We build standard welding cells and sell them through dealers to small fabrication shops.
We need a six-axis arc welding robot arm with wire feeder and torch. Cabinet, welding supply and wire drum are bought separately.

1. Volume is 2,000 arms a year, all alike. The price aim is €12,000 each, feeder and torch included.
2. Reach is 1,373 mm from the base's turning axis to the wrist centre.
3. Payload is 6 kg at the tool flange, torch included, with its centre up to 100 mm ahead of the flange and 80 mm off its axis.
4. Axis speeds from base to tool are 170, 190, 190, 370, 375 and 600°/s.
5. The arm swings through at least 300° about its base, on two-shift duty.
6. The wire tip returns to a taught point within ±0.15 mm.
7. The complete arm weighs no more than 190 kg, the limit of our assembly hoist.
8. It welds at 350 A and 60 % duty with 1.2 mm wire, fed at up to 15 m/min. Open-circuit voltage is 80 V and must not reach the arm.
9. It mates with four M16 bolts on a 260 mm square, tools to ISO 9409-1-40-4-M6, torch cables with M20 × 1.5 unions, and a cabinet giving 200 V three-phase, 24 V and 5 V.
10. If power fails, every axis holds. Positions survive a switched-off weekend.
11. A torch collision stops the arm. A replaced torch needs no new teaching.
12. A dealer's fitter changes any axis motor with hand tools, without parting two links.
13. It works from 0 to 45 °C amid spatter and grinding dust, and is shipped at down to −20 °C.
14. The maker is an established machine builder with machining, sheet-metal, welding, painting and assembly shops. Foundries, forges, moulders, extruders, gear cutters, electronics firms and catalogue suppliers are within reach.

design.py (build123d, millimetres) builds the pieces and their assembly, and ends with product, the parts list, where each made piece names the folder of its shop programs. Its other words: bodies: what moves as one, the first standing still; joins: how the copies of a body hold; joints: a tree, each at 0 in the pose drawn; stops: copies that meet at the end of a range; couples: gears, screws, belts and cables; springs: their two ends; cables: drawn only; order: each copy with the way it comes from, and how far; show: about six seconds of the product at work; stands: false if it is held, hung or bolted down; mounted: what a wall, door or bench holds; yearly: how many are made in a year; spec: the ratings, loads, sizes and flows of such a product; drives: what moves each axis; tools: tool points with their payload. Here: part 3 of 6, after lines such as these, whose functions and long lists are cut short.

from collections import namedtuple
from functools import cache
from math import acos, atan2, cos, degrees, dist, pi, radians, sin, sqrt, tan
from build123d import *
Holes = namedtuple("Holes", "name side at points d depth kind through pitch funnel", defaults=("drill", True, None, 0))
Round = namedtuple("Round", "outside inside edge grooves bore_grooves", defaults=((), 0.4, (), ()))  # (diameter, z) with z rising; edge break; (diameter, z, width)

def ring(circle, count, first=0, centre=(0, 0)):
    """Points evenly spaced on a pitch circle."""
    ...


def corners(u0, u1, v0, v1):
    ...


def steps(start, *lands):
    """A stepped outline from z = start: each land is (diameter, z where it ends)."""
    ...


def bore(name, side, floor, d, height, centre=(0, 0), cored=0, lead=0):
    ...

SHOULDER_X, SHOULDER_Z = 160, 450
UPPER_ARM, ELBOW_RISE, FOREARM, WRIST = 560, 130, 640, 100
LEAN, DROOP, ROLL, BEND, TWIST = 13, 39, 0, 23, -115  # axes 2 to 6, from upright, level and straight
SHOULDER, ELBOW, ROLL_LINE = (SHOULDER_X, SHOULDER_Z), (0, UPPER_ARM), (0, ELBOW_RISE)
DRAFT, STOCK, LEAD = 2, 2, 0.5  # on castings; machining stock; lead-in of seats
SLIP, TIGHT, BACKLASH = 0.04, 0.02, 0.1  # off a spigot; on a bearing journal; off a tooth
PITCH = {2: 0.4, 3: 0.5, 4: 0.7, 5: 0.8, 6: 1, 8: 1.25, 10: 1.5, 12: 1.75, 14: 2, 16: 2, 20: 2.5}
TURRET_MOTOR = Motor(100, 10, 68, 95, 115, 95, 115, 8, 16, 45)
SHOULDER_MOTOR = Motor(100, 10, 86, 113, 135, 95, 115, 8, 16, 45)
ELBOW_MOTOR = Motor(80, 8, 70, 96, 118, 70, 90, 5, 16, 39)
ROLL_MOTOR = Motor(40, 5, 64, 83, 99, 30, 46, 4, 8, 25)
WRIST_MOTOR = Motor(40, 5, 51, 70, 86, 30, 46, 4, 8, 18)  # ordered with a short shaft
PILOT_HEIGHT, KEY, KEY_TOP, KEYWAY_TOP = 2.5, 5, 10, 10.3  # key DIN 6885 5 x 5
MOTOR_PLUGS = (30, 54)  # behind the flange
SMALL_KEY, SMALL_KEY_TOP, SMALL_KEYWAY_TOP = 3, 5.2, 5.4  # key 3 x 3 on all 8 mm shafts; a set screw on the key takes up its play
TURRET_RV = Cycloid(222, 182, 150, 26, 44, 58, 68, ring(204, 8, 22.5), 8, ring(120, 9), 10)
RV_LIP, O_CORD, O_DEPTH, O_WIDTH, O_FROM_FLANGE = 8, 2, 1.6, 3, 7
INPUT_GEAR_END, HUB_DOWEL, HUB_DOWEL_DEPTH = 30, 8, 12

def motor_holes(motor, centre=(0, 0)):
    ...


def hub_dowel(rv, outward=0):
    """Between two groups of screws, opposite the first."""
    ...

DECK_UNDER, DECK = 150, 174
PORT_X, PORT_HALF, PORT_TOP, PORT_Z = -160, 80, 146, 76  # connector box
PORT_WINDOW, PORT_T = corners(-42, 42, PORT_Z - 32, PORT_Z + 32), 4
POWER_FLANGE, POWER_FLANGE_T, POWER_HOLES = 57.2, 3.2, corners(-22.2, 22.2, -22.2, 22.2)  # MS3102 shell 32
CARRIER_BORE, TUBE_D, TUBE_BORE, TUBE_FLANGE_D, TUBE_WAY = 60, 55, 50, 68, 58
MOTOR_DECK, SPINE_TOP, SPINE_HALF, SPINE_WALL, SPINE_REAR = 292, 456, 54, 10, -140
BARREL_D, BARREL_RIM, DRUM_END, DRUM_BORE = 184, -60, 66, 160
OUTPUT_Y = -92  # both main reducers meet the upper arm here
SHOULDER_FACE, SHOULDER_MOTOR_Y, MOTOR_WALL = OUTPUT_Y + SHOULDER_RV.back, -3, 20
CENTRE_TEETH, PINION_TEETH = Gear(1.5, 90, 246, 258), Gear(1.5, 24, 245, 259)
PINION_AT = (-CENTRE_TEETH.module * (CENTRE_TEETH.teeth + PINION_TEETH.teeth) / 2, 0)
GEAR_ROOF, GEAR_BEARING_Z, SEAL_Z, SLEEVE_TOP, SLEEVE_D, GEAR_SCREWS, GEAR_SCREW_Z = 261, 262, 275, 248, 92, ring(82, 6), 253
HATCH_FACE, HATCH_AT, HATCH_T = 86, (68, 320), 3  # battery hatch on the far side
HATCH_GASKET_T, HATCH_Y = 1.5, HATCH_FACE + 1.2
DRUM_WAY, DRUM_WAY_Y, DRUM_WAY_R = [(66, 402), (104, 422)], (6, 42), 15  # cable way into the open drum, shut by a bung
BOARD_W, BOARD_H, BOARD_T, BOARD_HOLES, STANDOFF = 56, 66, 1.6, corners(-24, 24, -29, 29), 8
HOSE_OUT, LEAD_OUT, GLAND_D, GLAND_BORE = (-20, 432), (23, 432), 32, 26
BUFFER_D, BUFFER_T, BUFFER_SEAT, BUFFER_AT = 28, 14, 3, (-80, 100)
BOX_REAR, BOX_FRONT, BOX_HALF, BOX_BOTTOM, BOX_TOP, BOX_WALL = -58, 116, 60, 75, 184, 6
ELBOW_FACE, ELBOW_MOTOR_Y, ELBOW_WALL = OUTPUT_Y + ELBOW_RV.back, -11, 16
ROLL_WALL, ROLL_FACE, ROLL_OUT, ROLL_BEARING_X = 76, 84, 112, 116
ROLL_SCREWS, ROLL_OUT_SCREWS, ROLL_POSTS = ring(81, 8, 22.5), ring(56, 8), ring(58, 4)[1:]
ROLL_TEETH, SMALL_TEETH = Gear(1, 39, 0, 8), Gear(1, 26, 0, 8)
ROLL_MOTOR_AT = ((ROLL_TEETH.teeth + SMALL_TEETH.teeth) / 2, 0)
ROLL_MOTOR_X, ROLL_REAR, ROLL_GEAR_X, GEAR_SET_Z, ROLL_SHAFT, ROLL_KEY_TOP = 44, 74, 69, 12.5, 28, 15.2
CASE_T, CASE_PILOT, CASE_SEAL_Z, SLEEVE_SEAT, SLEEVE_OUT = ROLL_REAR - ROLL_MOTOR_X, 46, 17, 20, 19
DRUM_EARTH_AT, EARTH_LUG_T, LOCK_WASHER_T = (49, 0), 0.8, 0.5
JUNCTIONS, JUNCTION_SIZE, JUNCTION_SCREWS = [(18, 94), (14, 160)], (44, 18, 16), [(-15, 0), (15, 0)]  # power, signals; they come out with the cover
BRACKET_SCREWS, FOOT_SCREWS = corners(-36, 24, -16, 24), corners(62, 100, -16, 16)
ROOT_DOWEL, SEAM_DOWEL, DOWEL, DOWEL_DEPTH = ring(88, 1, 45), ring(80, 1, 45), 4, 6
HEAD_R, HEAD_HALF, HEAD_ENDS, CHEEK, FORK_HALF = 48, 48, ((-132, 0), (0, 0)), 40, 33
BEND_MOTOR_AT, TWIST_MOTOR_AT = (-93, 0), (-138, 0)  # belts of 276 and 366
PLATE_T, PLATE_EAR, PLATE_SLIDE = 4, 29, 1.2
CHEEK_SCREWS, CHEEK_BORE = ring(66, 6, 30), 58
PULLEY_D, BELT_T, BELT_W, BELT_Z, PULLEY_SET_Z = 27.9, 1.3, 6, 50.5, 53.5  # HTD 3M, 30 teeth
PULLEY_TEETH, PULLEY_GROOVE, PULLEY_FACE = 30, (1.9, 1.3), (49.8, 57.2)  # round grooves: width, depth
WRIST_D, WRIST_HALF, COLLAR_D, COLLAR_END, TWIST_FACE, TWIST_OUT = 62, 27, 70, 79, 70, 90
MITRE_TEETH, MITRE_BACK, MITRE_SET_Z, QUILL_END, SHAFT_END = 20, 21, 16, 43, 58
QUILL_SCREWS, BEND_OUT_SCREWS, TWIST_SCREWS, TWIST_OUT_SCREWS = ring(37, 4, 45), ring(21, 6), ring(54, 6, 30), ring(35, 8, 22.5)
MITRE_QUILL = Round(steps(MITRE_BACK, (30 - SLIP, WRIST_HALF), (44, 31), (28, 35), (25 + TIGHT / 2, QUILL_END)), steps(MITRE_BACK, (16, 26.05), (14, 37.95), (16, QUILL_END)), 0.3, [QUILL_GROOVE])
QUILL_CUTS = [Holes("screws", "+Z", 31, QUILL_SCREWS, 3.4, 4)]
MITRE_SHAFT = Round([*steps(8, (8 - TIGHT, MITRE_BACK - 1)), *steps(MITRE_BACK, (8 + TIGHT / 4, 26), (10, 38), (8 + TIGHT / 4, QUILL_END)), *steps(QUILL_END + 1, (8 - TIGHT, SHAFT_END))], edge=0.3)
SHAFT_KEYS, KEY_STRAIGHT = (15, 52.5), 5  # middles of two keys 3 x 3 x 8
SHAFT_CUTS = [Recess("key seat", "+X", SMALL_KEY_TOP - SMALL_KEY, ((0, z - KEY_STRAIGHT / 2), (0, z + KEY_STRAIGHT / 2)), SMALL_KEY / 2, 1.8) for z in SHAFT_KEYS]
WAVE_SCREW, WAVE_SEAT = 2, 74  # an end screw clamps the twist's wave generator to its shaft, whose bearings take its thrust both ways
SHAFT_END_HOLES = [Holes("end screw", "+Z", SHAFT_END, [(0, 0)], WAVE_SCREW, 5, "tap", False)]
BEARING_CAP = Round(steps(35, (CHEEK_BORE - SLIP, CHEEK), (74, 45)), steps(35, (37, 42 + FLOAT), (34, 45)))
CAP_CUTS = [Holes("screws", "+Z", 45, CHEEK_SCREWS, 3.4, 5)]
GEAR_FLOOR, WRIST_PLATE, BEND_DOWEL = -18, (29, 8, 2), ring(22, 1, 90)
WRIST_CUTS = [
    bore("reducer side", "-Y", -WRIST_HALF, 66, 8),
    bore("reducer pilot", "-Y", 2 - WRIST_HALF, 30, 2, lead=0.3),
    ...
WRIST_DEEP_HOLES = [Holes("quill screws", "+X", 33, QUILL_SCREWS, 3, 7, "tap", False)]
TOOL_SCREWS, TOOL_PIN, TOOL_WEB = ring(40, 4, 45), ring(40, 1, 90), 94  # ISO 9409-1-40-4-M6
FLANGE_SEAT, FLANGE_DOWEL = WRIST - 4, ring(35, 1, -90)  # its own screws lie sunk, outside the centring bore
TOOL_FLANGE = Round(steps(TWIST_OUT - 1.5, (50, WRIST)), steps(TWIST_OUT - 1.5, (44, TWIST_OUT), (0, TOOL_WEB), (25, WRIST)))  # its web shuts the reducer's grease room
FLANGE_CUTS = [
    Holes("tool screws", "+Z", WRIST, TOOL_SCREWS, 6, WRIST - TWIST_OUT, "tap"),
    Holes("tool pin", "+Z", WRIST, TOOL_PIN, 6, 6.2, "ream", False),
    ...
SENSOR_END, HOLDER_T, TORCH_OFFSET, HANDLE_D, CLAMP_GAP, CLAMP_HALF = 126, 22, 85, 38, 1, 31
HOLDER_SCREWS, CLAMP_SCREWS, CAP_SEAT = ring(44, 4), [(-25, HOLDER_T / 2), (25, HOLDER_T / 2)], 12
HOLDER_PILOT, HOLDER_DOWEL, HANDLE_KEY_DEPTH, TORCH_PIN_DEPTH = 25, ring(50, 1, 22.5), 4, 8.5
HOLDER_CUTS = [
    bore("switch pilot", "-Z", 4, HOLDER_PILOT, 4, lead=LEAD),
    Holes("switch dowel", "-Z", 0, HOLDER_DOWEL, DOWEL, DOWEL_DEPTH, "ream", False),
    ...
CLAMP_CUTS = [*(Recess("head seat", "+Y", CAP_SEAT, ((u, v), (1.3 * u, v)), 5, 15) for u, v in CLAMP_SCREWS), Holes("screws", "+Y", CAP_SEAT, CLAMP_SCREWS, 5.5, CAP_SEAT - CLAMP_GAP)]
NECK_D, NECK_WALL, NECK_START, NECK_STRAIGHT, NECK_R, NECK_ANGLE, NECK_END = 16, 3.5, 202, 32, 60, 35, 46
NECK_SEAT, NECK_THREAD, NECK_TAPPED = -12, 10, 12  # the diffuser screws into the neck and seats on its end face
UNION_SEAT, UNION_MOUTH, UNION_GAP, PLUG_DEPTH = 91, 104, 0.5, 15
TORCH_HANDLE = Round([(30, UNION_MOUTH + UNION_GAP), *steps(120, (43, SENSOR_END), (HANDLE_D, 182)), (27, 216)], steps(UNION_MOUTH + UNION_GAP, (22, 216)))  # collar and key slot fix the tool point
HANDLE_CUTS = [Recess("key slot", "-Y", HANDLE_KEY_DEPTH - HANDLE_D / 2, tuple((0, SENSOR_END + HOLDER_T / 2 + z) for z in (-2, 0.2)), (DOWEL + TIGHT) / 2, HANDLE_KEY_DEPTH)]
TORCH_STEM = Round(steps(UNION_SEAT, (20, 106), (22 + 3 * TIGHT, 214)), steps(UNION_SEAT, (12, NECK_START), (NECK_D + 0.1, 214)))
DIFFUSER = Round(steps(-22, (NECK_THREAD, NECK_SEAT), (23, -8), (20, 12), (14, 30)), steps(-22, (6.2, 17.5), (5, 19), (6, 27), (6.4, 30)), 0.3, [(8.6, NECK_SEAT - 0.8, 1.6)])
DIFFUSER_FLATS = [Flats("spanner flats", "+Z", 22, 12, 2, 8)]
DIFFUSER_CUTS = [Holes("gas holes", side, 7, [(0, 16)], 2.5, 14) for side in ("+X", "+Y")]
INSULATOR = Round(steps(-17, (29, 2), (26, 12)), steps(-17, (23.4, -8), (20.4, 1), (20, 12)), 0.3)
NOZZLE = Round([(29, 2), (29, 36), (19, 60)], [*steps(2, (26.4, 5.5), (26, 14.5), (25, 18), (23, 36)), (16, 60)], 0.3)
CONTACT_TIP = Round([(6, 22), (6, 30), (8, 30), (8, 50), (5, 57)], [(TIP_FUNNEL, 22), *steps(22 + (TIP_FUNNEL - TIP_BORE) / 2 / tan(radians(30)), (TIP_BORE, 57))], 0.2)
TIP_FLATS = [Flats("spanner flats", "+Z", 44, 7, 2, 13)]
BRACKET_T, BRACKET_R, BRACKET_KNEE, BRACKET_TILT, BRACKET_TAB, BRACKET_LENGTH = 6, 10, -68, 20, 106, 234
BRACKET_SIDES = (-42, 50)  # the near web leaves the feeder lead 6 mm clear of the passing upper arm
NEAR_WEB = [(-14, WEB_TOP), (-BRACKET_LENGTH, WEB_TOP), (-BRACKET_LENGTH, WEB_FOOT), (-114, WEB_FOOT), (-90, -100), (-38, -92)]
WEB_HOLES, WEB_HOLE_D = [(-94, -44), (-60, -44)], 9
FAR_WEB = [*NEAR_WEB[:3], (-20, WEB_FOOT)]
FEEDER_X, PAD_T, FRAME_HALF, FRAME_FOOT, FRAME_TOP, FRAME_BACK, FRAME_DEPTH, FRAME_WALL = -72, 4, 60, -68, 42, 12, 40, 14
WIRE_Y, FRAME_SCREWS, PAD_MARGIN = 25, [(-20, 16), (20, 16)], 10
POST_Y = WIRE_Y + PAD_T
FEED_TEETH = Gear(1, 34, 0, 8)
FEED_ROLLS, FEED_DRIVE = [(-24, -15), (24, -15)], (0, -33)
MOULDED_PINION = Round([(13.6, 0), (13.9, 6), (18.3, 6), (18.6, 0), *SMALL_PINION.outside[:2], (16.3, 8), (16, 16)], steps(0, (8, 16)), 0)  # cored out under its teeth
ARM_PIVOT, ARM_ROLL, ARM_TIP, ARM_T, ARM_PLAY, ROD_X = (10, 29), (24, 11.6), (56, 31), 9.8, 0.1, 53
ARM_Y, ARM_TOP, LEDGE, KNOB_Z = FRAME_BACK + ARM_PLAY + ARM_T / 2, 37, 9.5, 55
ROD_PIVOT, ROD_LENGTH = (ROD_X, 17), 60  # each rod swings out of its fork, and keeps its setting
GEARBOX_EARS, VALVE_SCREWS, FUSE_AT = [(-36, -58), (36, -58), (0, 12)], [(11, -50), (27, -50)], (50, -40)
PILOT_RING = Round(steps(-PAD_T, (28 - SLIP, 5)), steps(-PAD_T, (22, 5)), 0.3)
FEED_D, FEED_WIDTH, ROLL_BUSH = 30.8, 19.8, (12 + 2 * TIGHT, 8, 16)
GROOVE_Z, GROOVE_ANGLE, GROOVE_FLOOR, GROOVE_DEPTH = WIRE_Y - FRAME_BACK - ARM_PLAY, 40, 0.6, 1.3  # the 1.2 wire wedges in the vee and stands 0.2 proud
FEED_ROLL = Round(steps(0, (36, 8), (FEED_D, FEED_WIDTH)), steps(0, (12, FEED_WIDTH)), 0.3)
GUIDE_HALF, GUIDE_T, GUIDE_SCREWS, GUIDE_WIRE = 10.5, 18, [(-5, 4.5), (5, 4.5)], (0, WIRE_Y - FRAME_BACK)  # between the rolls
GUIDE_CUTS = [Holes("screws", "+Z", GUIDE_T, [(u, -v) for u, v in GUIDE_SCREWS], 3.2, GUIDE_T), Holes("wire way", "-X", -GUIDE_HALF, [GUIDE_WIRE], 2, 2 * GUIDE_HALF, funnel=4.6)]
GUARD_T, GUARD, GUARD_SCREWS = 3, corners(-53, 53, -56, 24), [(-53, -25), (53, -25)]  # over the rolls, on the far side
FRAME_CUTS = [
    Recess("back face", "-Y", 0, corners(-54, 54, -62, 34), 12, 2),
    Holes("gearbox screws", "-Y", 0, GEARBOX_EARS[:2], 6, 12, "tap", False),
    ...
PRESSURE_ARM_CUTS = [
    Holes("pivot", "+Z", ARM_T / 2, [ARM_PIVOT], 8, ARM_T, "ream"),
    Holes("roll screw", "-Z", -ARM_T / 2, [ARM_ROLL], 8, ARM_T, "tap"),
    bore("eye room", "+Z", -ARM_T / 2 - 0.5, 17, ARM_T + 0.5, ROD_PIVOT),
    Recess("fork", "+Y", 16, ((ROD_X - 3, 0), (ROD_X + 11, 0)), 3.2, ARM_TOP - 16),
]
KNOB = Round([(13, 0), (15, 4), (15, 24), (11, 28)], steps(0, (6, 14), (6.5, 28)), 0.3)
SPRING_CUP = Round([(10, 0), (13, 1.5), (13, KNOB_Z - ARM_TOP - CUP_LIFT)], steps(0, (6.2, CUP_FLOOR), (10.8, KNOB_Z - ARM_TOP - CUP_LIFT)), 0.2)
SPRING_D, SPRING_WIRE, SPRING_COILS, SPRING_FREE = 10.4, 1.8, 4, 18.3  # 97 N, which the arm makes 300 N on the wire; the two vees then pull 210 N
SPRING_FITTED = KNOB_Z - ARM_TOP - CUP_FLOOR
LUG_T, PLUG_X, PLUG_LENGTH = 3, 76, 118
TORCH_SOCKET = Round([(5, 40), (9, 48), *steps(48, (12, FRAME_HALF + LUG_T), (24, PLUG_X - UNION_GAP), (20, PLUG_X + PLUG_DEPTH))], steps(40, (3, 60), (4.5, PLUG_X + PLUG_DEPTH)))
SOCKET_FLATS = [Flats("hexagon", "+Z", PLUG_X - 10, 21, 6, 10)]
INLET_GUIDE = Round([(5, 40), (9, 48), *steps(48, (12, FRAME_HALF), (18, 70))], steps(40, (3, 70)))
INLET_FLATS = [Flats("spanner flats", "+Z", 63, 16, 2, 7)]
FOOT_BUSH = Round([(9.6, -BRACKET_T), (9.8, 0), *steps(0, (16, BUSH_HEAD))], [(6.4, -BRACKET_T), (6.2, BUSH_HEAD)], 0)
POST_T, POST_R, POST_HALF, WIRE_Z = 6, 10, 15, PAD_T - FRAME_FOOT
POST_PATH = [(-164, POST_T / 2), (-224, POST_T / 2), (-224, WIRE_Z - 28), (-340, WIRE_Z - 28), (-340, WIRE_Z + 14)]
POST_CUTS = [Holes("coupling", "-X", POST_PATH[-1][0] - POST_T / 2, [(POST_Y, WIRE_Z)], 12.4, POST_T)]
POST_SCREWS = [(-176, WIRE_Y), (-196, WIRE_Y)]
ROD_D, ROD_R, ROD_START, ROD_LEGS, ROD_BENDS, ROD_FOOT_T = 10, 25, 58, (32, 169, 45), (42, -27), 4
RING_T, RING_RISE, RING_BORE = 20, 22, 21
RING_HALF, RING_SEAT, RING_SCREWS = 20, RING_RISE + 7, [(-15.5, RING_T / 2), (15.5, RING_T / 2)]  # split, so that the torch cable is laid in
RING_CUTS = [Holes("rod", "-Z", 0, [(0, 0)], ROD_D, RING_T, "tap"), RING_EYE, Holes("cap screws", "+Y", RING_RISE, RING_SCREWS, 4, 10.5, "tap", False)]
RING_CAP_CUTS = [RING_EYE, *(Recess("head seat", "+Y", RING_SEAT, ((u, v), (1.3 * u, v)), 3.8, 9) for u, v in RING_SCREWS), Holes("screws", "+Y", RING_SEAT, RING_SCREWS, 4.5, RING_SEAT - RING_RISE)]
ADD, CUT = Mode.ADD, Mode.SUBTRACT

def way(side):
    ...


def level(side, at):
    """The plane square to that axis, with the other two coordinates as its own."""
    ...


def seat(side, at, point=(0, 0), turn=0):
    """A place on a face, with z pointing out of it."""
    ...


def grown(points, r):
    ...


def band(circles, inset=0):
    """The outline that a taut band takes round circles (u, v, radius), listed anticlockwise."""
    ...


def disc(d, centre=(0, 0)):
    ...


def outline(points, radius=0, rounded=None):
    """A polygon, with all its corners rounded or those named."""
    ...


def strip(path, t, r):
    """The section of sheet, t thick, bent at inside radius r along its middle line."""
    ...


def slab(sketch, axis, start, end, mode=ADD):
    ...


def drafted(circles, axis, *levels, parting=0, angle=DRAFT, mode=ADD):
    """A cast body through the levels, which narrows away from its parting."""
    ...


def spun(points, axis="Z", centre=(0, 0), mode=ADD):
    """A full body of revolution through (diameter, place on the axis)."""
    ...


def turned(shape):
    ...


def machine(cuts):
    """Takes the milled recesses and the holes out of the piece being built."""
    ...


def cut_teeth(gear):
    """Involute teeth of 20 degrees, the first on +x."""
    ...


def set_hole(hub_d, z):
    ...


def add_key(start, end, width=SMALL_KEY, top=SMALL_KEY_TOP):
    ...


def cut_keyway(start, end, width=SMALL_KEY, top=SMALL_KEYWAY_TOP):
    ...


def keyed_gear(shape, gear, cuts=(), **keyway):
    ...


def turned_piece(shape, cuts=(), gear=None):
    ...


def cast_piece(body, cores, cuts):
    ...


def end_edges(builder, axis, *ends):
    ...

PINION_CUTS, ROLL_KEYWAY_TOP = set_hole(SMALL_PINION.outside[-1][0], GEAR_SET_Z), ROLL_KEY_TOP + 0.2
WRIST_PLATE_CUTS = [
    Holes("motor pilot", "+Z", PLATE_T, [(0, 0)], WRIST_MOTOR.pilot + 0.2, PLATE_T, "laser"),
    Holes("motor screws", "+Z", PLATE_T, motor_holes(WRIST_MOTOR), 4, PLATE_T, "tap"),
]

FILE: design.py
def make_wrist_motor_plate():
    a, b, c, d = grown(motor_holes(WRIST_MOTOR), 5)
    with BuildPart() as plate:
        slab(band([a, (0, PLATE_EAR - 1, 8), b, c, (0, 1 - PLATE_EAR, 8), d]), "Z", 0, PLATE_T)
        machine(WRIST_PLATE_CUTS)
        for v in (-PLATE_EAR, PLATE_EAR):  # the plate slides to tension the belt
            slab(band(grown([(-PLATE_SLIDE, v), (PLATE_SLIDE, v)], 2.25)), "Z", 0, PLATE_T, CUT)
    return plate.part


def make_bearing_cap():
    return turned_piece(BEARING_CAP, CAP_CUTS)


# ---------------------------------------------------------------- wrist


@cache
def wrist_body():
    with BuildPart() as body:
        drafted([(0, 0, WRIST_D / 2 + 1)], "Y", -WRIST_HALF - STOCK, 0, WRIST_HALF + STOCK)
        fillet(end_edges(body, Axis.Y, 0, -1), 6)
        spun([(WRIST_D - 8, 0), (WRIST_D - 2, 34), (WRIST_D + 2, 64), (COLLAR_D, 73), (COLLAR_D, COLLAR_END + 1), (40, COLLAR_END + STOCK)], "X")
    return body.part


@cache
def wrist_cores():
    with BuildPart() as room:
        spun([(22, -16), (26, -13), (26, WRIST_HALF + STOCK), (24, WRIST_HALF + 22)], "Y")
        spun([(21, 0), (21, 35), (41, 35), (41, TWIST_FACE + STOCK), (57, TWIST_FACE + STOCK), (57, COLLAR_END + 24), (0, COLLAR_END + 27)], "X")
    return (room.part,)


def make_wrist_body():
    return cast_piece(wrist_body(), wrist_cores(), WRIST_CUTS + WRIST_DEEP_HOLES)


def make_wrist_hub_plate():
    outside, inside, t = WRIST_PLATE
    with BuildPart() as plate:
        slab(disc(outside) - disc(inside), "Z", 0, t)
        machine([Holes("screws", "+Z", t, BEND_OUT_SCREWS, 4.3, t)])
    return plate.part


def make_mitre_quill():
    return turned_piece(MITRE_QUILL, QUILL_CUTS)


def make_mitre_shaft():
    return turned_piece(MITRE_SHAFT, SHAFT_CUTS + SHAFT_END_HOLES)


def make_tool_flange():
    return turned_piece(TOOL_FLANGE, FLANGE_CUTS)


# ---------------------------------------------------------------- torch


def holder_outline():
    split = TORCH_OFFSET - CLAMP_GAP
    return band([(0, 0, 30), (CLAMP_HALF - 2, split - 2, 2), (2 - CLAMP_HALF, split - 2, 2)]) - disc(HANDLE_D, (0, TORCH_OFFSET))


def make_torch_holder():
    with BuildPart() as holder:
        slab(holder_outline(), "Z", 0, HOLDER_T)
        machine(HOLDER_CUTS)
    return holder.part


def clamp_outline():
    x = CLAMP_HALF - 2
    return band([(-x, CLAMP_GAP + 2, 2), (x, CLAMP_GAP + 2, 2), (x - 12, 13, 14), (12 - x, 13, 14)]) - disc(HANDLE_D)


def make_torch_clamp():
    with BuildPart() as clamp:
        slab(clamp_outline(), "Z", 0, HOLDER_T)
        machine(CLAMP_CUTS)
    return clamp.part


def make_torch_handle():
    return turned_piece(TORCH_HANDLE, HANDLE_CUTS)


def make_torch_stem():
    return turned_piece(TORCH_STEM)


def bent_path(start, heading, legs, bends, radius):
    """Straight legs and bends in the XY plane; a positive bend turns left."""
    at, toward = Vector(start), Vector(heading)
    with BuildLine() as path:
        for leg, bend in zip(legs, (*bends, 0)):
            at = Line(at, at + toward * leg) @ 1
            if bend:
                arc = JernArc(at, toward, radius, bend)
                at, toward = arc @ 1, toward.rotate(Axis.Z, bend)
    return path.wire(), at, toward


def neck_path():
    return bent_path((0, 0), (1, 0), (NECK_STRAIGHT, NECK_END), (NECK_ANGLE,), NECK_R)


def make_torch_neck():
    with BuildPart() as neck:
        with BuildSketch(Plane.YZ):
            Circle(NECK_D / 2)
            Circle(NECK_D / 2 - NECK_WALL, mode=CUT)
        path, end, heading = neck_path()
        sweep(path=path)
        extrude(Plane(end, z_dir=-heading) * disc(NECK_THREAD), NECK_TAPPED, mode=CUT)
    return neck.part


def make_neck_sleeve():
    start = TORCH_HANDLE.outside[-1][1] - NECK_START - 2
    path = bent_path((start, 0), (1, 0), (NECK_STRAIGHT - start, NECK_END), (NECK_ANGLE,), NECK_R)[0]
    with BuildPart() as sleeve:
        sweep(level("X", start) * (disc(NECK_D + 2) - disc(NECK_D)), path)
    return sleeve.part


def make_gas_diffuser():
    return turned_piece(DIFFUSER, DIFFUSER_CUTS + DIFFUSER_FLATS)


def make_nozzle_insulator():
    return turned_piece(INSULATOR)


def make_gas_nozzle():
    return turned_piece(NOZZLE)


def make_contact_tip():
    return turned_piece(CONTACT_TIP, TIP_FLATS)


# ---------------------------------------------------------------- wire feeder and cable support

BUSH_HOLES = [(FEEDER_X + u, PAD_T + v) for u, v in FRAME_SCREWS]
BRACKET_FLAT = (BRACKET_SIDES[0] + BRACKET_T + BRACKET_R, BRACKET_SIDES[1] - BRACKET_T - BRACKET_R)
BRACKET_CUTS = [Holes("bushes", "+Z", 0, BUSH_HOLES, 10, BRACKET_T), Holes("post screws", "+Z", 0, POST_SCREWS, 6, BRACKET_T, "tap")]


def make_feeder_bracket():
    t, tilt = BRACKET_T, radians(BRACKET_TILT)
    knee = (-t / 2 * tan(tilt / 2), -t / 2)
    tip = (BRACKET_TAB * cos(tilt) - t / 2 * sin(tilt), -BRACKET_TAB * sin(tilt) - t / 2 * cos(tilt))
    with BuildPart() as bracket:
        slab(strip([(-BRACKET_LENGTH, -t / 2), knee, tip], t, BRACKET_R), "Y", *BRACKET_FLAT)
        for s, web, flat, side in zip((-1, 1), (NEAR_WEB, FAR_WEB), BRACKET_FLAT, BRACKET_SIDES):
            centre = (flat, -t - BRACKET_R)
            bend = (disc(2 * (BRACKET_R + t), centre) - disc(2 * BRACKET_R, centre)) & outline(corners(*sorted((flat, s * 60)), centre[1], 1))
            slab(bend, "X", -BRACKET_LENGTH, web[0][0])
            slab(outline(web), "Y", side - s * t, side)
        machine([*BRACKET_CUTS, Holes("cable ties", "-Y", BRACKET_SIDES[0], WEB_HOLES, WEB_HOLE_D, t)])
        with Locations(*(Rot(0, BRACKET_TILT, 0) * Pos(u - BRACKET_KNEE, v) for u, v in BRACKET_SCREWS)):
            Hole(3.3, t + 1)
    return bracket.part


def make_conduit_post():
    with BuildPart() as post:
        slab(strip(POST_PATH, POST_T, POST_R), "Y", POST_Y - POST_HALF, POST_Y + POST_HALF)
        machine([Holes("screws", "+Z", POST_T, POST_SCREWS, 6.6, POST_T), *POST_CUTS])
    return post.part


def make_feeder_pad():
    with BuildPart() as pad:
        slab(band(grown(corners(-FRAME_HALF, FRAME_HALF, 0, FRAME_DEPTH), PAD_MARGIN)), "Z", 0, PAD_T)
        machine([Holes("screws", "+Z", PAD_T, FRAME_SCREWS, 6.6, PAD_T)])
    return pad.part


def make_gearbox_pad():
    with BuildPart() as pad:
        slab(band([*grown(GEARBOX_EARS[:2], 9.5), (24, 6, 16), (-46, 6, 16)]) - disc(28.4, FEED_DRIVE), "Y", -PAD_T, 0)
        machine([Holes("screws", "+Y", 0, GEARBOX_EARS, 6.6, PAD_T)])
    return pad.part


def make_pilot_ring():
    return turned_piece(PILOT_RING)


def make_valve_pad():
    with BuildPart() as pad:
        slab(band(grown(corners(6, 32, -56, -42), 4)), "Z", 0, PAD_T)
        machine([Holes("screws", "+Z", PAD_T, VALVE_SCREWS, 4.5, PAD_T)])
    return pad.part


def make_feed_pinion():
    return keyed_gear(MOULDED_PINION, SMALL_TEETH, PINION_CUTS)


def make_insulating_bush():
    return turned_piece(FOOT_BUSH)


@cache
def frame_body():
    x, foot = FRAME_HALF - 3, FRAME_FOOT + 3
    with BuildPart() as body:
        drafted(grown(corners(-x, x, foot, FRAME_TOP - 6), 6), "Y", -1, FRAME_DEPTH, parting=-1)
        for room in (corners(-37, 37, -45, 30), corners(-80, 80, LEDGE + 9, 60)):
            drafted(grown(room, 8), "Y", FRAME_DEPTH + 1, FRAME_BACK + 1, parting=FRAME_DEPTH + 1, mode=CUT)
    return body.part


def make_feeder_frame():
    return cast_piece(frame_body(), (), FRAME_CUTS)


def make_feed_roll():
    floor, flare = FEED_D / 2 - GROOVE_DEPTH, 2 * tan(radians(GROOVE_ANGLE / 2))
    with BuildPart() as roll:
        turned(FEED_ROLL)
        vee = [(floor, -GROOVE_FLOOR / 2), (floor + 2, -GROOVE_FLOOR / 2 - flare), (floor + 2, GROOVE_FLOOR / 2 + flare), (floor, GROOVE_FLOOR / 2)]
        revolve(Plane.XZ * outline([(r, GROOVE_Z + z) for r, z in vee]), Axis.Z, mode=CUT)
        cut_teeth(FEED_TEETH)
    return roll.part


def centre_guide_outline():
    return band(grown(corners(1.5 - GUIDE_HALF, GUIDE_HALF - 1.5, -6.5, 1.5), 1.5))


def make_centre_guide():
    with BuildPart() as guide:
        slab(centre_guide_outline(), "Z", 0, GUIDE_T)
        machine(GUIDE_CUTS)
    return guide.part


def make_feeder_guard():
    with BuildPart() as guard:
        slab(band(grown(GUARD, 6)), "Y", FRAME_DEPTH, FRAME_DEPTH + GUARD_T)
        machine([Holes("screws", "-Y", FRAME_DEPTH, GUARD_SCREWS, 4.5, GUARD_T)])
    return guard.part


def pressure_arm_outline():
    return band([(*ARM_PIVOT, ARM_TOP - ARM_PIVOT[1]), (*ARM_ROLL, 7.5), (*ARM_TIP, ARM_TOP - ARM_TIP[1])])


def make_pressure_arm():
    with BuildPart() as arm:
        slab(pressure_arm_outline(), "Z", -ARM_T / 2, ARM_T / 2)
        machine(PRESSURE_ARM_CUTS)
    return arm.part


def make_tension_knob():
    return turned_piece(KNOB)


def make_spring_cup():
    return turned_piece(SPRING_CUP)


def make_tension_spring():
    return make_ring(SPRING_D, SPRING_D - 2 * SPRING_WIRE, SPRING_FITTED)


def make_torch_socket():
    return turned_piece(TORCH_SOCKET, SOCKET_FLATS)


def make_inlet_guide():
    return turned_piece(INLET_GUIDE, INLET_FLATS)


def rod_path():
    return bent_path((0, 0), (1, 0), ROD_LEGS, ROD_BENDS, ROD_R)


def make_support_rod():
    with BuildPart() as rod:
        with BuildSketch(Plane.YZ):
            Circle(ROD_D / 2)
        sweep(path=rod_path()[0])
    return rod.part


def make_rod_foot():
    with BuildPart() as foot:
        slab(band(grown(FOOT_SCREWS, 8)), "Z", 0, ROD_FOOT_T)
        machine([Holes("screws", "+Z", ROD_FOOT_T, FOOT_SCREWS, 6.6, ROD_FOOT_T)])
    return foot.part


def cable_ring_outline():
    x = RING_HALF - 1
    return band([(0, 0, 10), (x - 5, 9, 6), (x, RING_RISE - 1, 1), (-x, RING_RISE - 1, 1), (5 - x, 9, 6)])


def ring_cap_outline():
    x = RING_HALF - 1
    return band([(-x, RING_RISE + 1, 1), (x, RING_RISE + 1, 1), (x - 7, RING_SEAT + 0.5, 8), (7 - x, RING_SEAT + 0.5, 8)])


def make_ring_cap():
    with BuildPart() as cap:
        slab(ring_cap_outline(), "Z", 0, RING_T)
        machine(RING_CAP_CUTS)
    return cap.part


def make_cable_ring():
    with BuildPart() as eye:
        slab(cable_ring_outline(), "Z", 0, RING_T)
        machine(RING_CUTS)
    return eye.part


def make_ring(outside, inside, height):
    with BuildPart() as washer:
        with BuildSketch():
            Circle(outside / 2)
            Circle(inside / 2, mode=CUT)
        extrude(amount=height)
    return washer.part


# ---------------------------------------------------------------- bought parts

CAP_HEADS = {2: (3.8, 1.5), 3: (5.5, 2.5), 4: (7, 3), 5: (8.5, 4), 6: (10, 5), 8: (13, 6), 10: (16, 8)}  # head, key
BUTTON_HEADS = {3: (5.7, 2), 4: (7.6, 2.5), 5: (9.5, 3)}


def key_socket(across, top, depth):
    slab(outline(ring(across / cos(pi / 6), 6)), "Z", top - depth, top, CUT)


@cache
def make_screw(standard, d, length):
    shank = [(d - PITCH[d], -length), (d, PITCH[d] / 2 - length), (d, 0)]
    with BuildPart() as screw:
        if standard == "ISO4762":
            head, key = CAP_HEADS[d]
            spun([*shank, (head, 0), (head, 0.9 * d), (head - 0.2 * d, d)])
            key_socket(key, d, 0.55 * d)
        elif standard == "ISO7380":
            head, key = BUTTON_HEADS[d]
            spun([*shank, (head, 0), (head, 0.1 * d), (0.8 * head, 0.36 * d), (0.45 * head, 0.55 * d)])
            key_socket(key, 0.55 * d, 0.35 * d)
        else:
            spun(shank)
            key_socket(d / 2, 0, d / 2)
    return screw.part


def make_shoulder_screw(d, length):
    thread_d, tail, head, height = {6: (5, 9.5, 10, 4.5), 8: (6, 11, 13, 5.5)}[d]
    with BuildPart() as screw:
        spun(steps(-tail, (thread_d, 0), (d - SLIP, length), (head, length + height)))
        key_socket(d / 2, length + height, 3)
    return screw.part


def make_dowel(d, length):
    return turned_piece(Round(steps(0, (d + TIGHT / 2, length))))  # m6, in a hole reamed H7


def make_stop_pin(d, length):
    return turned_piece(Round(steps(0, (d + 2 * TIGHT, length))))  # oversize, since one end stands free


def make_key():
    with BuildPart() as key:
        add_key(-(KEY_STRAIGHT + SMALL_KEY) / 2, (KEY_STRAIGHT + SMALL_KEY) / 2)
    return key.part


def make_tension_rod():
    with BuildPart() as rod:
        spun([(6, 0), (6, ROD_LENGTH - LEAD), (5, ROD_LENGTH)])
        slab(disc(14), "Y", -4.5, 4.5)
        slab(disc(6), "Y", -4.5, 4.5, CUT)
    return rod.part


def make_nut(d, across, height):
    with BuildPart() as nut:
        with BuildSketch():
            RegularPolygon(across / 2, 6, major_radius=False)
            Circle(d / 2, mode=CUT)
        extrude(amount=height)
    return nut.part


def make_bearing_ring(inside, outside, width, outer):
    groove, land, shield = (inside + share * (outside - inside) for share in (0.24, 0.39, 0.7))
    edged = lambda d, s: [(d + s * 0.6, 0), (d, 0.3), (d, width - 0.3), (d + s * 0.6, width)]
    if outer:
        rib = steps(0, (shield, 0.4), (land + SLIP, 0.3 * width + TIGHT), (groove + SLIP, 0.7 * width - TIGHT), (land + SLIP, width - 0.4), (shield, width))
        return turned_piece(Round(edged(outside, -1), rib, 0))
    return turned_piece(Round(steps(0, (land, 0.3 * width), (groove, 0.7 * width), (land, width)), edged(inside, 1), 0))

def make_motor_stator(m):
    """Flange, pilot and wound case of a servo motor, with the sockets of its two leads."""
    with BuildPart() as stator:
        with BuildSketch():
            RectangleRounded(m.square, m.square, m.square / 20)
        extrude(amount=-m.flange)
        with BuildSketch(Plane.XY.offset(-m.flange)) as case:
            Rectangle(m.square, m.square)
            chamfer(case.vertices(), (m.square / sqrt(2) - m.circle / 2 + m.screw) * sqrt(2))
        extrude(amount=m.flange - m.stator)
        spun([(m.pilot - SLIP, 0), (m.pilot - SLIP, PILOT_HEIGHT - LEAD), (m.pilot - 2 * LEAD, PILOT_HEIGHT)])
        journal = motor_journal(m) + 2 * SLIP
        spun(steps(-m.stator, (journal, 6 - m.stator), (m.square / 2 + 1, -m.flange - 2), (journal, PILOT_HEIGHT)), mode=CUT)
        machine([Holes("screws", "+Z", 0, motor_holes(m), 1.1 * m.screw, m.flange)])
        if m.square > 40:
            for z in MOTOR_PLUGS:
                slab(band(grown(corners(-8, 8, -z - 6, -z + 6), 3)), "X", m.square / 2, m.square / 2 + 15)
    return stator.part


def motor_journal(m):
    return 20 if m.shaft > 8 else m.shaft


def shaft_end(m):
    return [Holes("end screw", "+Z", m.reach, [(0, 0)], 6, 16, "tap", False)] if m.shaft > 8 else []


def make_motor_rotor(m):
    with BuildPart() as rotor:
        spun(steps(4 - m.length, (motor_journal(m), 6.1 - m.stator), (m.square / 2, -m.flange - 2.1), (motor_journal(m), 12)))
        spun([(m.shaft - TIGHT, 12), (m.shaft - TIGHT, m.reach - LEAD), (m.shaft - 2 * LEAD, m.reach)])
        if m.shaft > 8:
            add_key(m.reach - 24.5, m.reach - 2.5, KEY, KEY_TOP)
        else:
            add_key(m.reach - 15, m.reach - 1)
        machine(shaft_end(m))
    return rotor.part


def make_motor_brake(m):
    with BuildPart() as brake:
        turned(Round(steps(-m.brake, (0.86 * m.square, -m.stator)), steps(-m.brake, (motor_journal(m) + 0.4, -m.stator))))
        if m.square == 40:
            for v in (-5, 5):
                slab(outline(corners(v - 4, v + 4, 3 - m.brake, -m.stator - 3)), "X", 12, 21.5)
    return brake.part


def make_motor_encoder(m):
    with BuildPart() as encoder:
        slab(disc(0.78 * m.square), "Z", -m.length, -m.brake)
        fillet(end_edges(encoder, Axis.Z, 0), m.square / 16)
        slab(disc(motor_journal(m) + 0.4), "Z", 3 - m.length, -m.brake, CUT)
    return encoder.part


def carrier_outline(rv, play):
    return steps(0, (rv.carrier - SLIP + 2 * play, 14 + play), (rv.carrier - 14 + 2 * play, rv.end - 8 - play), (rv.carrier - 6 + 2 * play, rv.length))


def make_cycloid_case(rv):
    """Pin ring of a cycloidal reducer, which is also the outer race of its main bearings."""
    groove = rv.back + O_FROM_FLANGE
    spigot = rv.spigot - SLIP
    with BuildPart() as case:
        spun(steps(RV_LIP, (spigot, rv.front), (rv.flange, rv.back), (spigot, groove - O_WIDTH / 2), (rv.spigot - 2 * O_DEPTH, groove + O_WIDTH / 2), (spigot, rv.end)))
        spun(carrier_outline(rv, 0.05), mode=CUT)
        machine([Holes("screws", "+Z", rv.back, rv.case_holes, 1.1 * rv.case_screw, rv.back - rv.front)])
    return case.part


def carrier_holes(rv):
    pin = [Holes("dowel", "-Z", 0, [(u, -v) for u, v in [hub_dowel(rv)]], HUB_DOWEL, HUB_DOWEL_DEPTH, "ream", False)]
    return [Holes("screws", "-Z", 0, [(u, -v) for u, v in rv.out_holes], rv.out_screw, 19, "tap", False)] + pin * (rv is not TURRET_RV)


def make_cycloid_carrier(rv):
    with BuildPart() as carrier:
        spun(carrier_outline(rv, 0))
        spun(steps(0, (CARRIER_BORE, 49.95), (SLEEVE_D + 0.1, rv.length)) if rv is TURRET_RV else steps(INPUT_GEAR_END - 10, (28.1, rv.length)), mode=CUT)
        machine(carrier_holes(rv))
    return carrier.part


SLEEVE_HOLES = [Holes("gear screws", "+Z", SLEEVE_TOP - DECK, GEAR_SCREWS, 4, 9, "tap", False)]


def make_input_sleeve():
    return turned_piece(Round(steps(50, (SLEEVE_D - SLIP, SLEEVE_TOP - DECK)), steps(50, (TUBE_WAY, SLEEVE_TOP - DECK))), SLEEVE_HOLES)


def make_input_gear(motor, motor_y):
    """Keyed on the motor's shaft, and drawn against its end by a screw."""
    top, floor = motor_y - OUTPUT_Y - 12.5, motor_y - OUTPUT_Y - motor.reach
    with BuildPart() as gear:
        turned(Round(steps(INPUT_GEAR_END, (28, top)), steps(INPUT_GEAR_END, (6.6, floor), (motor.shaft, top)), 1))
        cut_keyway(floor, top, KEY, KEYWAY_TOP)
    return gear.part


def make_o_ring(inside, cord=O_CORD):
    with BuildPart() as seal:
        Torus((inside + cord) / 2, cord / 2)
    return seal.part


# Strain-wave units in short housings: case with circular spline and crossed roller race, output with flexspline, wave generator
ROLL_CASE = Round(steps(ROLL_REAR - 4, (CASE_PILOT - SLIP, ROLL_REAR), (70 - SLIP, ROLL_FACE), (90, 92), (72, 104)), steps(ROLL_REAR - 4, (ROLL_SHAFT + 0.1, 87), (67.1, 99), (64.1, 104)), 0)
ROLL_CASE_HOLES = [Holes("screws", "+Z", 92, ROLL_SCREWS, 4.5, 8), Holes("posts", "-Z", ROLL_REAR, ROLL_POSTS, 4, 8, "tap", False)]
ROLL_OUTPUT = Round(steps(87.05, (67, 98.95), (64, ROLL_OUT)), steps(87.05, (50.4, 97), (26.1, ROLL_OUT - 4), (44, ROLL_OUT)), 0)
ROLL_OUTPUT_HOLES = [Holes("screws", "+Z", ROLL_OUT, ROLL_OUT_SCREWS, 4, 8, "tap", False)]
ROLL_WAVE = Round(steps(52.5, (25, 58.5), (ROLL_SHAFT + TIGHT, 87.1), (50, 96.9), (26, 107)), steps(52.5, (21, 107)), 0.3)
BEND_BEARING_Z = (32.5, 42.5)  # the unit's input shaft runs in a ball bearing on each side of the wave generator
BEND_CASE = Round(steps(30, (CHEEK_BORE - SLIP, CHEEK), (74, 45), (24, 47.5)), steps(30, (46.1, 33), (52.1, 42), (14, BEND_BEARING_Z[1]), (16, 47.5)), 0)
BEND_OUTPUT = Round([*steps(25, (30 - SLIP, WRIST_HALF), (46, 33.05), (52, 41.95))], steps(25, (8, 32), (11.5, BEND_BEARING_Z[0]), (13, 38), (42.4, 41.95)), 0)
BEND_OUTPUT_HOLES = [Holes("screws", "-Z", 25, BEND_OUT_SCREWS, 4, 9.6, "tap", False), Holes("dowel", "-Z", 25, BEND_DOWEL, 3 + TIGHT, 5.5)]
BEND_WAVE = Round(steps(BEND_BEARING_Z[0], (6, 37.5), (8, 38.1), (42, 41.9), (10, BEND_BEARING_Z[1]), (8, 47.5), (8 - TIGHT, 58)), edge=0.3)
TWIST_CASE = Round(steps(TWIST_FACE, (62 - SLIP, 88)), steps(TWIST_FACE, (16.1, 73), (46.1, 83), (44.1, 88)), 0)
TWIST_SEAT = 84
TWIST_CASE_HOLES = [*(bore("head", "+Z", TWIST_SEAT, 6, 4, p) for p in TWIST_SCREWS), Holes("screws", "+Z", TWIST_SEAT, TWIST_SCREWS, 3.4, TWIST_SEAT - TWIST_FACE)]
TWIST_OUTPUT = Round(steps(73.05, (46, 82.95), (44 - SLIP, TWIST_OUT)), steps(73.05, (42.4, 78), (5, TWIST_OUT)), 0)
TWIST_OUTPUT_HOLES = [Holes("screws", "+Z", TWIST_OUT, TWIST_OUT_SCREWS, 3, 8, "tap", False), Holes("dowel", "+Z", TWIST_OUT, FLANGE_DOWEL, DOWEL + TIGHT, DOWEL_DEPTH + 1)]
TWIST_CAM = (73.5, 77.5)  # the wave generator runs clear of case and output
TWIST_WAVE_HOLES = [bore("head", "+Z", WAVE_SEAT, 4.5, TWIST_CAM[1] - WAVE_SEAT), Holes("screw", "+Z", WAVE_SEAT, [(0, 0)], 2.4, WAVE_SEAT - SHAFT_END)]


def make_keyed_shaft(shape, start, end, top=SMALL_KEY_TOP):
    with BuildPart() as shaft:
        turned(shape)
        add_key(start, end, top=top)
    return shaft.part


def make_twist_wave_generator():
    with BuildPart() as wave:
        spun(steps(QUILL_END, (10.4, QUILL_END + 1), (16, TWIST_CAM[0]), (42, TWIST_CAM[1])))
        slab(disc(8), "Z", QUILL_END, 59, CUT)
        cut_keyway(QUILL_END, 59)
        machine(TWIST_WAVE_HOLES)
    return wave.part


MITRE_HOLES, PULLEY_HOLES = set_hole(16, MITRE_SET_Z), set_hole(PULLEY_D, PULLEY_SET_Z)


def make_mitre_gear():
    """Straight mitre gear of module 1, with the apex of its cones at the origin."""
    r, toe, s = MITRE_TEETH / 2, 0.72, sqrt(0.5)
    cone = lambda rise, k=1: ((r + rise * s) * k, (r - rise * s) * k)
    flank = [(-1.5, 0.9), (-0.6, 0.86), (0, 0.72), (0.5, 0.53), (1, 0.28)]  # above the pitch cone, half thickness
    tooth = lambda k: Face(Wire.make_polygon([(cone(h, k)[0], w * k, cone(h, k)[1]) for h, w in flank + [(h, -w) for h, w in flank[::-1]]]))
    rim = [(2 * u, z) for u, z in (cone(-2.2, toe - 0.01), cone(-1.25, toe - 0.01), cone(-1.25, 1.01))]
    with BuildPart() as gear:
        spun([*rim, *steps(12.2, (16, MITRE_BACK - 0.6), (10.4, MITRE_BACK))])
        one = loft([tooth(toe), tooth(1)], ruled=True, mode=Mode.PRIVATE)
        add([Rot(0, 0, 360 * k / MITRE_TEETH) * one for k in range(MITRE_TEETH)])
        slab(disc(8), "Z", 0, MITRE_BACK, CUT)
        cut_keyway(0, MITRE_BACK)
        machine(MITRE_HOLES)
    return gear.part


def make_pulley(shape, face):
    width, depth = PULLEY_GROOVE
    with BuildPart() as pulley:
        turned(shape)
        groove = slab(band(grown([(PULLEY_D / 2 - depth + width / 2, 0), (PULLEY_D / 2 + 1, 0)], width / 2)), "Z", *face, Mode.PRIVATE)
        add([Rot(0, 0, 360 * k / PULLEY_TEETH) * groove for k in range(PULLEY_TEETH)], mode=CUT)
        cut_keyway(shape.inside[0][1], shape.inside[-1][1])
        machine(PULLEY_HOLES)
    return pulley.part


def make_belt(motor_at):
    with BuildPart() as belt:
        slab(band(grown([motor_at, (0, 0)], PULLEY_D / 2 + BELT_T)) - band(grown([motor_at, (0, 0)], PULLEY_D / 2)), "Z", BELT_Z, BELT_Z + BELT_W)
    return belt.part


def make_socket(thread, length, body, height, way_d, contacts=False):
    """A round socket, gland or coupling that screws into a wall at z = 0."""
    with BuildPart() as socket:
        turned(Round(steps(-length, (thread, 0), (body - 2, height - 10), (body, height)), steps(-length, (way_d, height)), 0.8))
        slab(outline(ring(body + 4, 6)) - disc(way_d), "Z", 0, 5)
        if contacts:
            slab(disc(way_d + 2), "Z", -length, height - 12)
    return socket.part


def make_power_socket():
    with BuildPart() as socket:
        with BuildSketch():
            RectangleRounded(POWER_FLANGE, POWER_FLANGE, 5)
            with Locations(*POWER_HOLES):
                Circle(2.2, mode=CUT)
        extrude(amount=POWER_FLANGE_T)
        spun(steps(-8, (47.6, 1), (50.8, 24)))
        slab(disc(45), "Z", 10, 24, CUT)
    return socket.part


JUNCTION_HOLES = [Holes("screws", "-Z", 0, JUNCTION_SCREWS, 4, 9.5, "tap", False)]


def make_junction():
    """A block of keyed sockets with its plugs in place."""
    long, wide, high = JUNCTION_SIZE
    with BuildPart() as block:
        with BuildSketch():
            RectangleRounded(long, wide, 2)
        extrude(amount=high - 3)
        with BuildSketch(Plane.XY.offset(high - 3)):
            with GridLocations(long / 4, 0, 4, 1):
                RectangleRounded(long / 4 - 2, wide - 3, 1)
        extrude(amount=3)
        machine(JUNCTION_HOLES)
    return block.part


FUSE_T = 10


def make_fuse_holder():
    with BuildPart() as holder:
        slab(band(grown(corners(-3, 3, -2, 30), 2)) - disc(4.5), "Z", 0, FUSE_T)
    return holder.part


def make_earth_lug():
    with BuildPart() as lug:
        slab(band([(0, 0, 4), (0, -12, 2.5)]) - disc(4.3), "Z", 0, EARTH_LUG_T)
        spun(steps(-15, (4.5, -8)), "Y", (0, 2.6))
    return lug.part


ELBOW_R, ELBOW_DROP = 45, 4  # three diameters of the welding lead


def make_hose_elbow():
    path = Plane.ZY * bent_path((0, 0), (1, 0), (5, ELBOW_DROP), (-90,), ELBOW_R)[0]
    with BuildPart() as elbow:
        sweep(disc(GLAND_D) - disc(GLAND_BORE), path)
        turned(Round(steps(-9, (GLAND_D, 0), (GLAND_D + 8, 4)), steps(-9, (GLAND_BORE, 4)), 0))
    return elbow.part


def make_feeder_plug():
    return turned_piece(Round([*steps(-8, (25, 0), (33, 22), (29, 60), (33, 84)), (18, 110)], steps(-8, (14, 110)), 0.8))


def make_lip_seal(shaft, outside, width):
    return turned_piece(Round(steps(0, (outside + 0.1, width)), [(shaft + 2.5, 0), (shaft - 0.2, 0.3 * width), (shaft + 2, 0.7 * width), (shaft + 2, width)]))


def make_grease_plug():
    with BuildPart() as plug:
        spun(steps(-8, (10, 0), (14, 3)))
        key_socket(5, 3, 5)
    return plug.part


def make_eye_bolt():
    with BuildPart() as eye:
        spun([(8, -13), (8, 0), (20, 0), (20, 4), (13, 8)])
        with Locations(Pos(0, 0, 19) * Rot(90, 0, 0)):
            Torus(14, 4)
    return eye.part


def make_shoulder_buffer():
    return turned_piece(Round(steps(0, (BUFFER_D, BUFFER_T)), steps(0, (6.5, BUFFER_SEAT), (11, BUFFER_T)), 1))


LEAD_D, LEAD_REACH, CLIP_T = 15, 15, 2


def make_cable_clip(d, reach, screw):
    eye = (-reach, d / 2 + 1)
    with BuildPart() as clip:
        slab(disc(d + 2, eye) + outline(corners(-reach, 6, 0, CLIP_T)) - disc(d, eye), "Y", -6, 6)
        machine([Holes("screw", "+Z", CLIP_T, [(0, 0)], 1.1 * screw, CLIP_T)])
    return clip.part


SENSOR_SEAT = WRIST + 8
SENSOR_HOLES = [
    *(bore("head", "+Z", SENSOR_SEAT, 11, SENSOR_END - SENSOR_SEAT, p) for p in TOOL_SCREWS),
    Holes("screws", "+Z", SENSOR_SEAT, TOOL_SCREWS, 6.6, SENSOR_SEAT - WRIST),
    Holes("pin", "-Z", WRIST, TOOL_PIN, 6 + SLIP, 7),
    Holes("holder screws", "+Z", SENSOR_END, HOLDER_SCREWS, 5, 11, "tap", False),
    Holes("holder dowel", "+Z", SENSOR_END, HOLDER_DOWEL, DOWEL + TIGHT, DOWEL_DEPTH + 1, "ream", False),
]


def make_collision_switch():
    return turned_piece(Round(steps(WRIST - 5, (25 - SLIP, WRIST), (60, 110), (56, 114), (60, SENSOR_END), (HOLDER_PILOT - TIGHT, SENSOR_END + 3.5)), edge=0.8), SENSOR_HOLES)


def make_torch_plug():
    return turned_piece(Round([(34, 0), (34, 22), (31, 24), (38, 44), (38, 84), (25, PLUG_LENGTH)], steps(0, (21, 5), (20, PLUG_DEPTH), (6, PLUG_LENGTH)), 1))


def make_torch_sleeve():
    return turned_piece(Round([(23, 54), (28, 84), (28, UNION_MOUTH)], steps(54, (8, UNION_SEAT), (20, UNION_MOUTH)), 1))


def make_conduit_coupling():
    return turned_piece(Round(steps(-POST_T - 12, (12, 0), (20, 62), (14, 80)), steps(-POST_T - 12, (5, 80)), 1))


def make_cable_lug():
    with BuildPart() as lug:
        slab(band([(0, 0, 12), (-24, 0, 7)]) - disc(12.5), "Z", 0, LUG_T)
        spun(steps(-48, (18, -24)), "X", (0, 9.5))
    return lug.part


VALVE_DEPTH, VALVE_BUSH_HEAD = 24, 1.5
VALVE_BUSH = Round(steps(-12, (6, 0), (9.5, VALVE_BUSH_HEAD)), steps(-12, (4.2, VALVE_BUSH_HEAD)), 0.2)


def make_gas_valve():
    with BuildPart() as valve:
        slab(band(grown(corners(8, 30, -54, -44), 3)), "Z", 0, VALVE_DEPTH)
        spun(steps(-41, (22, -22), (8, -18)), "Y", (19, VALVE_DEPTH / 2))
        machine([Holes("screws", "+Z", VALVE_DEPTH, VALVE_SCREWS, 6.2, VALVE_DEPTH)])
    return valve.part


WORM_AT, GEARBOX_DEPTH, EAR_T = (-30, -14), 44, 6


def make_feeder_gearbox():
    with BuildPart() as gearbox:
        spun([(58, -GEARBOX_DEPTH), (66, 6 - GEARBOX_DEPTH), (66, 0), (22 - SLIP, 0), (22 - SLIP, 6)], "Y", FEED_DRIVE)
        slab(band(grown(GEARBOX_EARS, 9)), "Y", -EAR_T, 0)
        spun([(56, -56), (56, -46), (34, -34), (34, 18), (26, 24)], "X", WORM_AT)
        spun(steps(-36, (44, -16), (8.1, 6)), "Y", FEED_DRIVE, CUT)
        machine([Holes("screws", "+Y", 0, GEARBOX_EARS, 10, EAR_T)])
    return gearbox.part


def make_feeder_motor():
    with BuildPart() as motor:
        spun([(46, -144), (56, -139), (56, -122), (53, -122), (53, -56)], "X", WORM_AT)
    return motor.part


def make_feeder_encoder():
    with BuildPart() as encoder:
        spun([(44, -58), (52, -54), (52, -GEARBOX_DEPTH)], "Y", FEED_DRIVE)
        add(make_feeder_gearbox(), mode=CUT)
    return encoder.part


def make_feeder_shaft():
    return make_keyed_shaft(Round(steps(-35.9, (43, -16.1), (8 - TIGHT, 33)), edge=0.3), 18, 32)


# ---------------------------------------------------------------- where everything sits

FLOOR = Location()
ARM = Pos(SHOULDER_X, 0, SHOULDER_Z) * Rot(0, LEAN, 0)
HOUSING = ARM * Pos(0, 0, UPPER_ARM) * Rot(0, DROOP, 0)
ROLL_AXIS = HOUSING * seat("+X", 0, ROLL_LINE)
TUBE = ROLL_AXIS * Rot(0, 0, ROLL)
HEAD = HOUSING * Pos(FOREARM, 0, ELBOW_RISE) * Rot(ROLL, 0, 0)
NEAR, FAR = HEAD * seat("-Y", 0), HEAD * seat("+Y", 0)
HAND = HEAD * Rot(0, BEND, 0)
TWIST_AXIS = HAND * seat("+X", 0)
CROSS_AXIS = HAND * seat("+Y", 0)
TOOL = TWIST_AXIS * Rot(0, 0, TWIST)
TORCH = TOOL * Pos(0, TORCH_OFFSET)
NECK = TORCH * Location(Plane((0, 0, NECK_START), (0, 0, 1), (1, 0, 0)))
TIP = NECK * Location(Plane(neck_path()[1], (0, 0, 1), neck_path()[2])) * Pos(0, 0, -NECK_SEAT)
BRACKET = HOUSING * Pos(BRACKET_KNEE, 0, BOX_TOP + BRACKET_T) * Rot(0, -BRACKET_TILT, 0)
FEEDER = BRACKET * Pos(FEEDER_X, PAD_T, WIRE_Z)
GEARBOX = FEEDER * Pos(0, -PAD_T)
ROD = HOUSING * seat("-Y", 0, (ROD_START, BOX_TOP + ROD_FOOT_T + ROD_D / 2))
RING = ROD * Location(Plane(rod_path()[1], (0, 0, -1), rod_path()[2])) * Pos(0, 0, -RING_T)
COUPLING = BRACKET * seat("+X", POST_PATH[-1][0] + POST_T / 2, (POST_Y, WIRE_Z))
BOARD = seat("-Y", HATCH_Y + HATCH_T - STANDOFF, HATCH_AT)
GEAR_CASE = ROLL_AXIS * seat("-Z", ROLL_REAR)
DRUM_BUNG = seat("-Y", 0, DRUM_WAY[0], (Vector(DRUM_WAY[1]) - Vector(DRUM_WAY[0])).get_angle(way("X"))) * Pos(dist(DRUM_WAY[0], SHOULDER) - BARREL_D / 2, 0) * Rot(-90, 90, 0)


def meshed(driver, wheel, toward):
    """The turn that sets a wheel's gaps on the teeth of a driver, which sees it at that angle."""
    return Rot(0, 0, toward + 180 + (180 + driver.teeth * toward) / wheel.teeth)


REDUCER_AT = {"Turret": Pos(0, 0, DECK), "Shoulder": seat("+Y", OUTPUT_Y, SHOULDER), "Elbow": HOUSING * seat("+Y", OUTPUT_Y)}
MOTORS = {  # sizes, the body that carries it, place, rating, grams
    "Turret": (TURRET_MOTOR, "turret", seat("-Z", MOTOR_DECK, PINION_AT), "750 W 3.6 Nm", 4400),
    "Shoulder": (SHOULDER_MOTOR, "turret", seat("-Y", SHOULDER_MOTOR_Y, SHOULDER, 180), "1200 W 5.7 Nm", 5800),
    "Elbow": (ELBOW_MOTOR, "elbow housing", HOUSING * seat("-Y", ELBOW_MOTOR_Y, turn=90), "600 W 1.9 Nm", 3000),
    "Roll": (ROLL_MOTOR, "elbow housing", ROLL_AXIS * seat("+Z", ROLL_MOTOR_X, ROLL_MOTOR_AT, -90), "150 W 0.48 Nm", 750),
    "Bend": (WRIST_MOTOR, "forearm", NEAR * seat("+Z", CHEEK, BEND_MOTOR_AT, 90), "100 W 0.32 Nm", 600),
    "Twist": (WRIST_MOTOR, "forearm", FAR * seat("+Z", CHEEK, TWIST_MOTOR_AT, -90), "100 W 0.32 Nm", 600),
}
SHAFT = {axis: row[2] for axis, row in MOTORS.items()}
CENTRE = meshed(PINION_TEETH, CENTRE_TEETH, 0)
ROLL_INPUT = ROLL_AXIS * seat("-Z", ROLL_GEAR_X)
ROLL_PINION = SHAFT["Roll"] * seat("-Z", ROLL_GEAR_X - ROLL_MOTOR_X)
CROSS_SHAFT = CROSS_AXIS * Rot(0, 0, 180 / MITRE_TEETH)
FEED_PINION = FEEDER * seat("+Y", FRAME_BACK + ARM_PLAY, FEED_DRIVE)
FEED_ENDS, FEED_SIDES = ("rear", "front"), [FEEDER * Pos(0, ARM_Y) * Rot(0, 0, turn) for turn in (180, 0)]
PRESSURE_ROLLS = [(-ARM_ROLL[0], ARM_ROLL[1]), ARM_ROLL]
ARM_FRONT, SHIM_T, WASHER_T, END_WASHER_T = ARM_Y + ARM_T / 2, 1, 1.6, 3
PORT = lambda at: seat("-X", PORT_X - PORT_T, at)
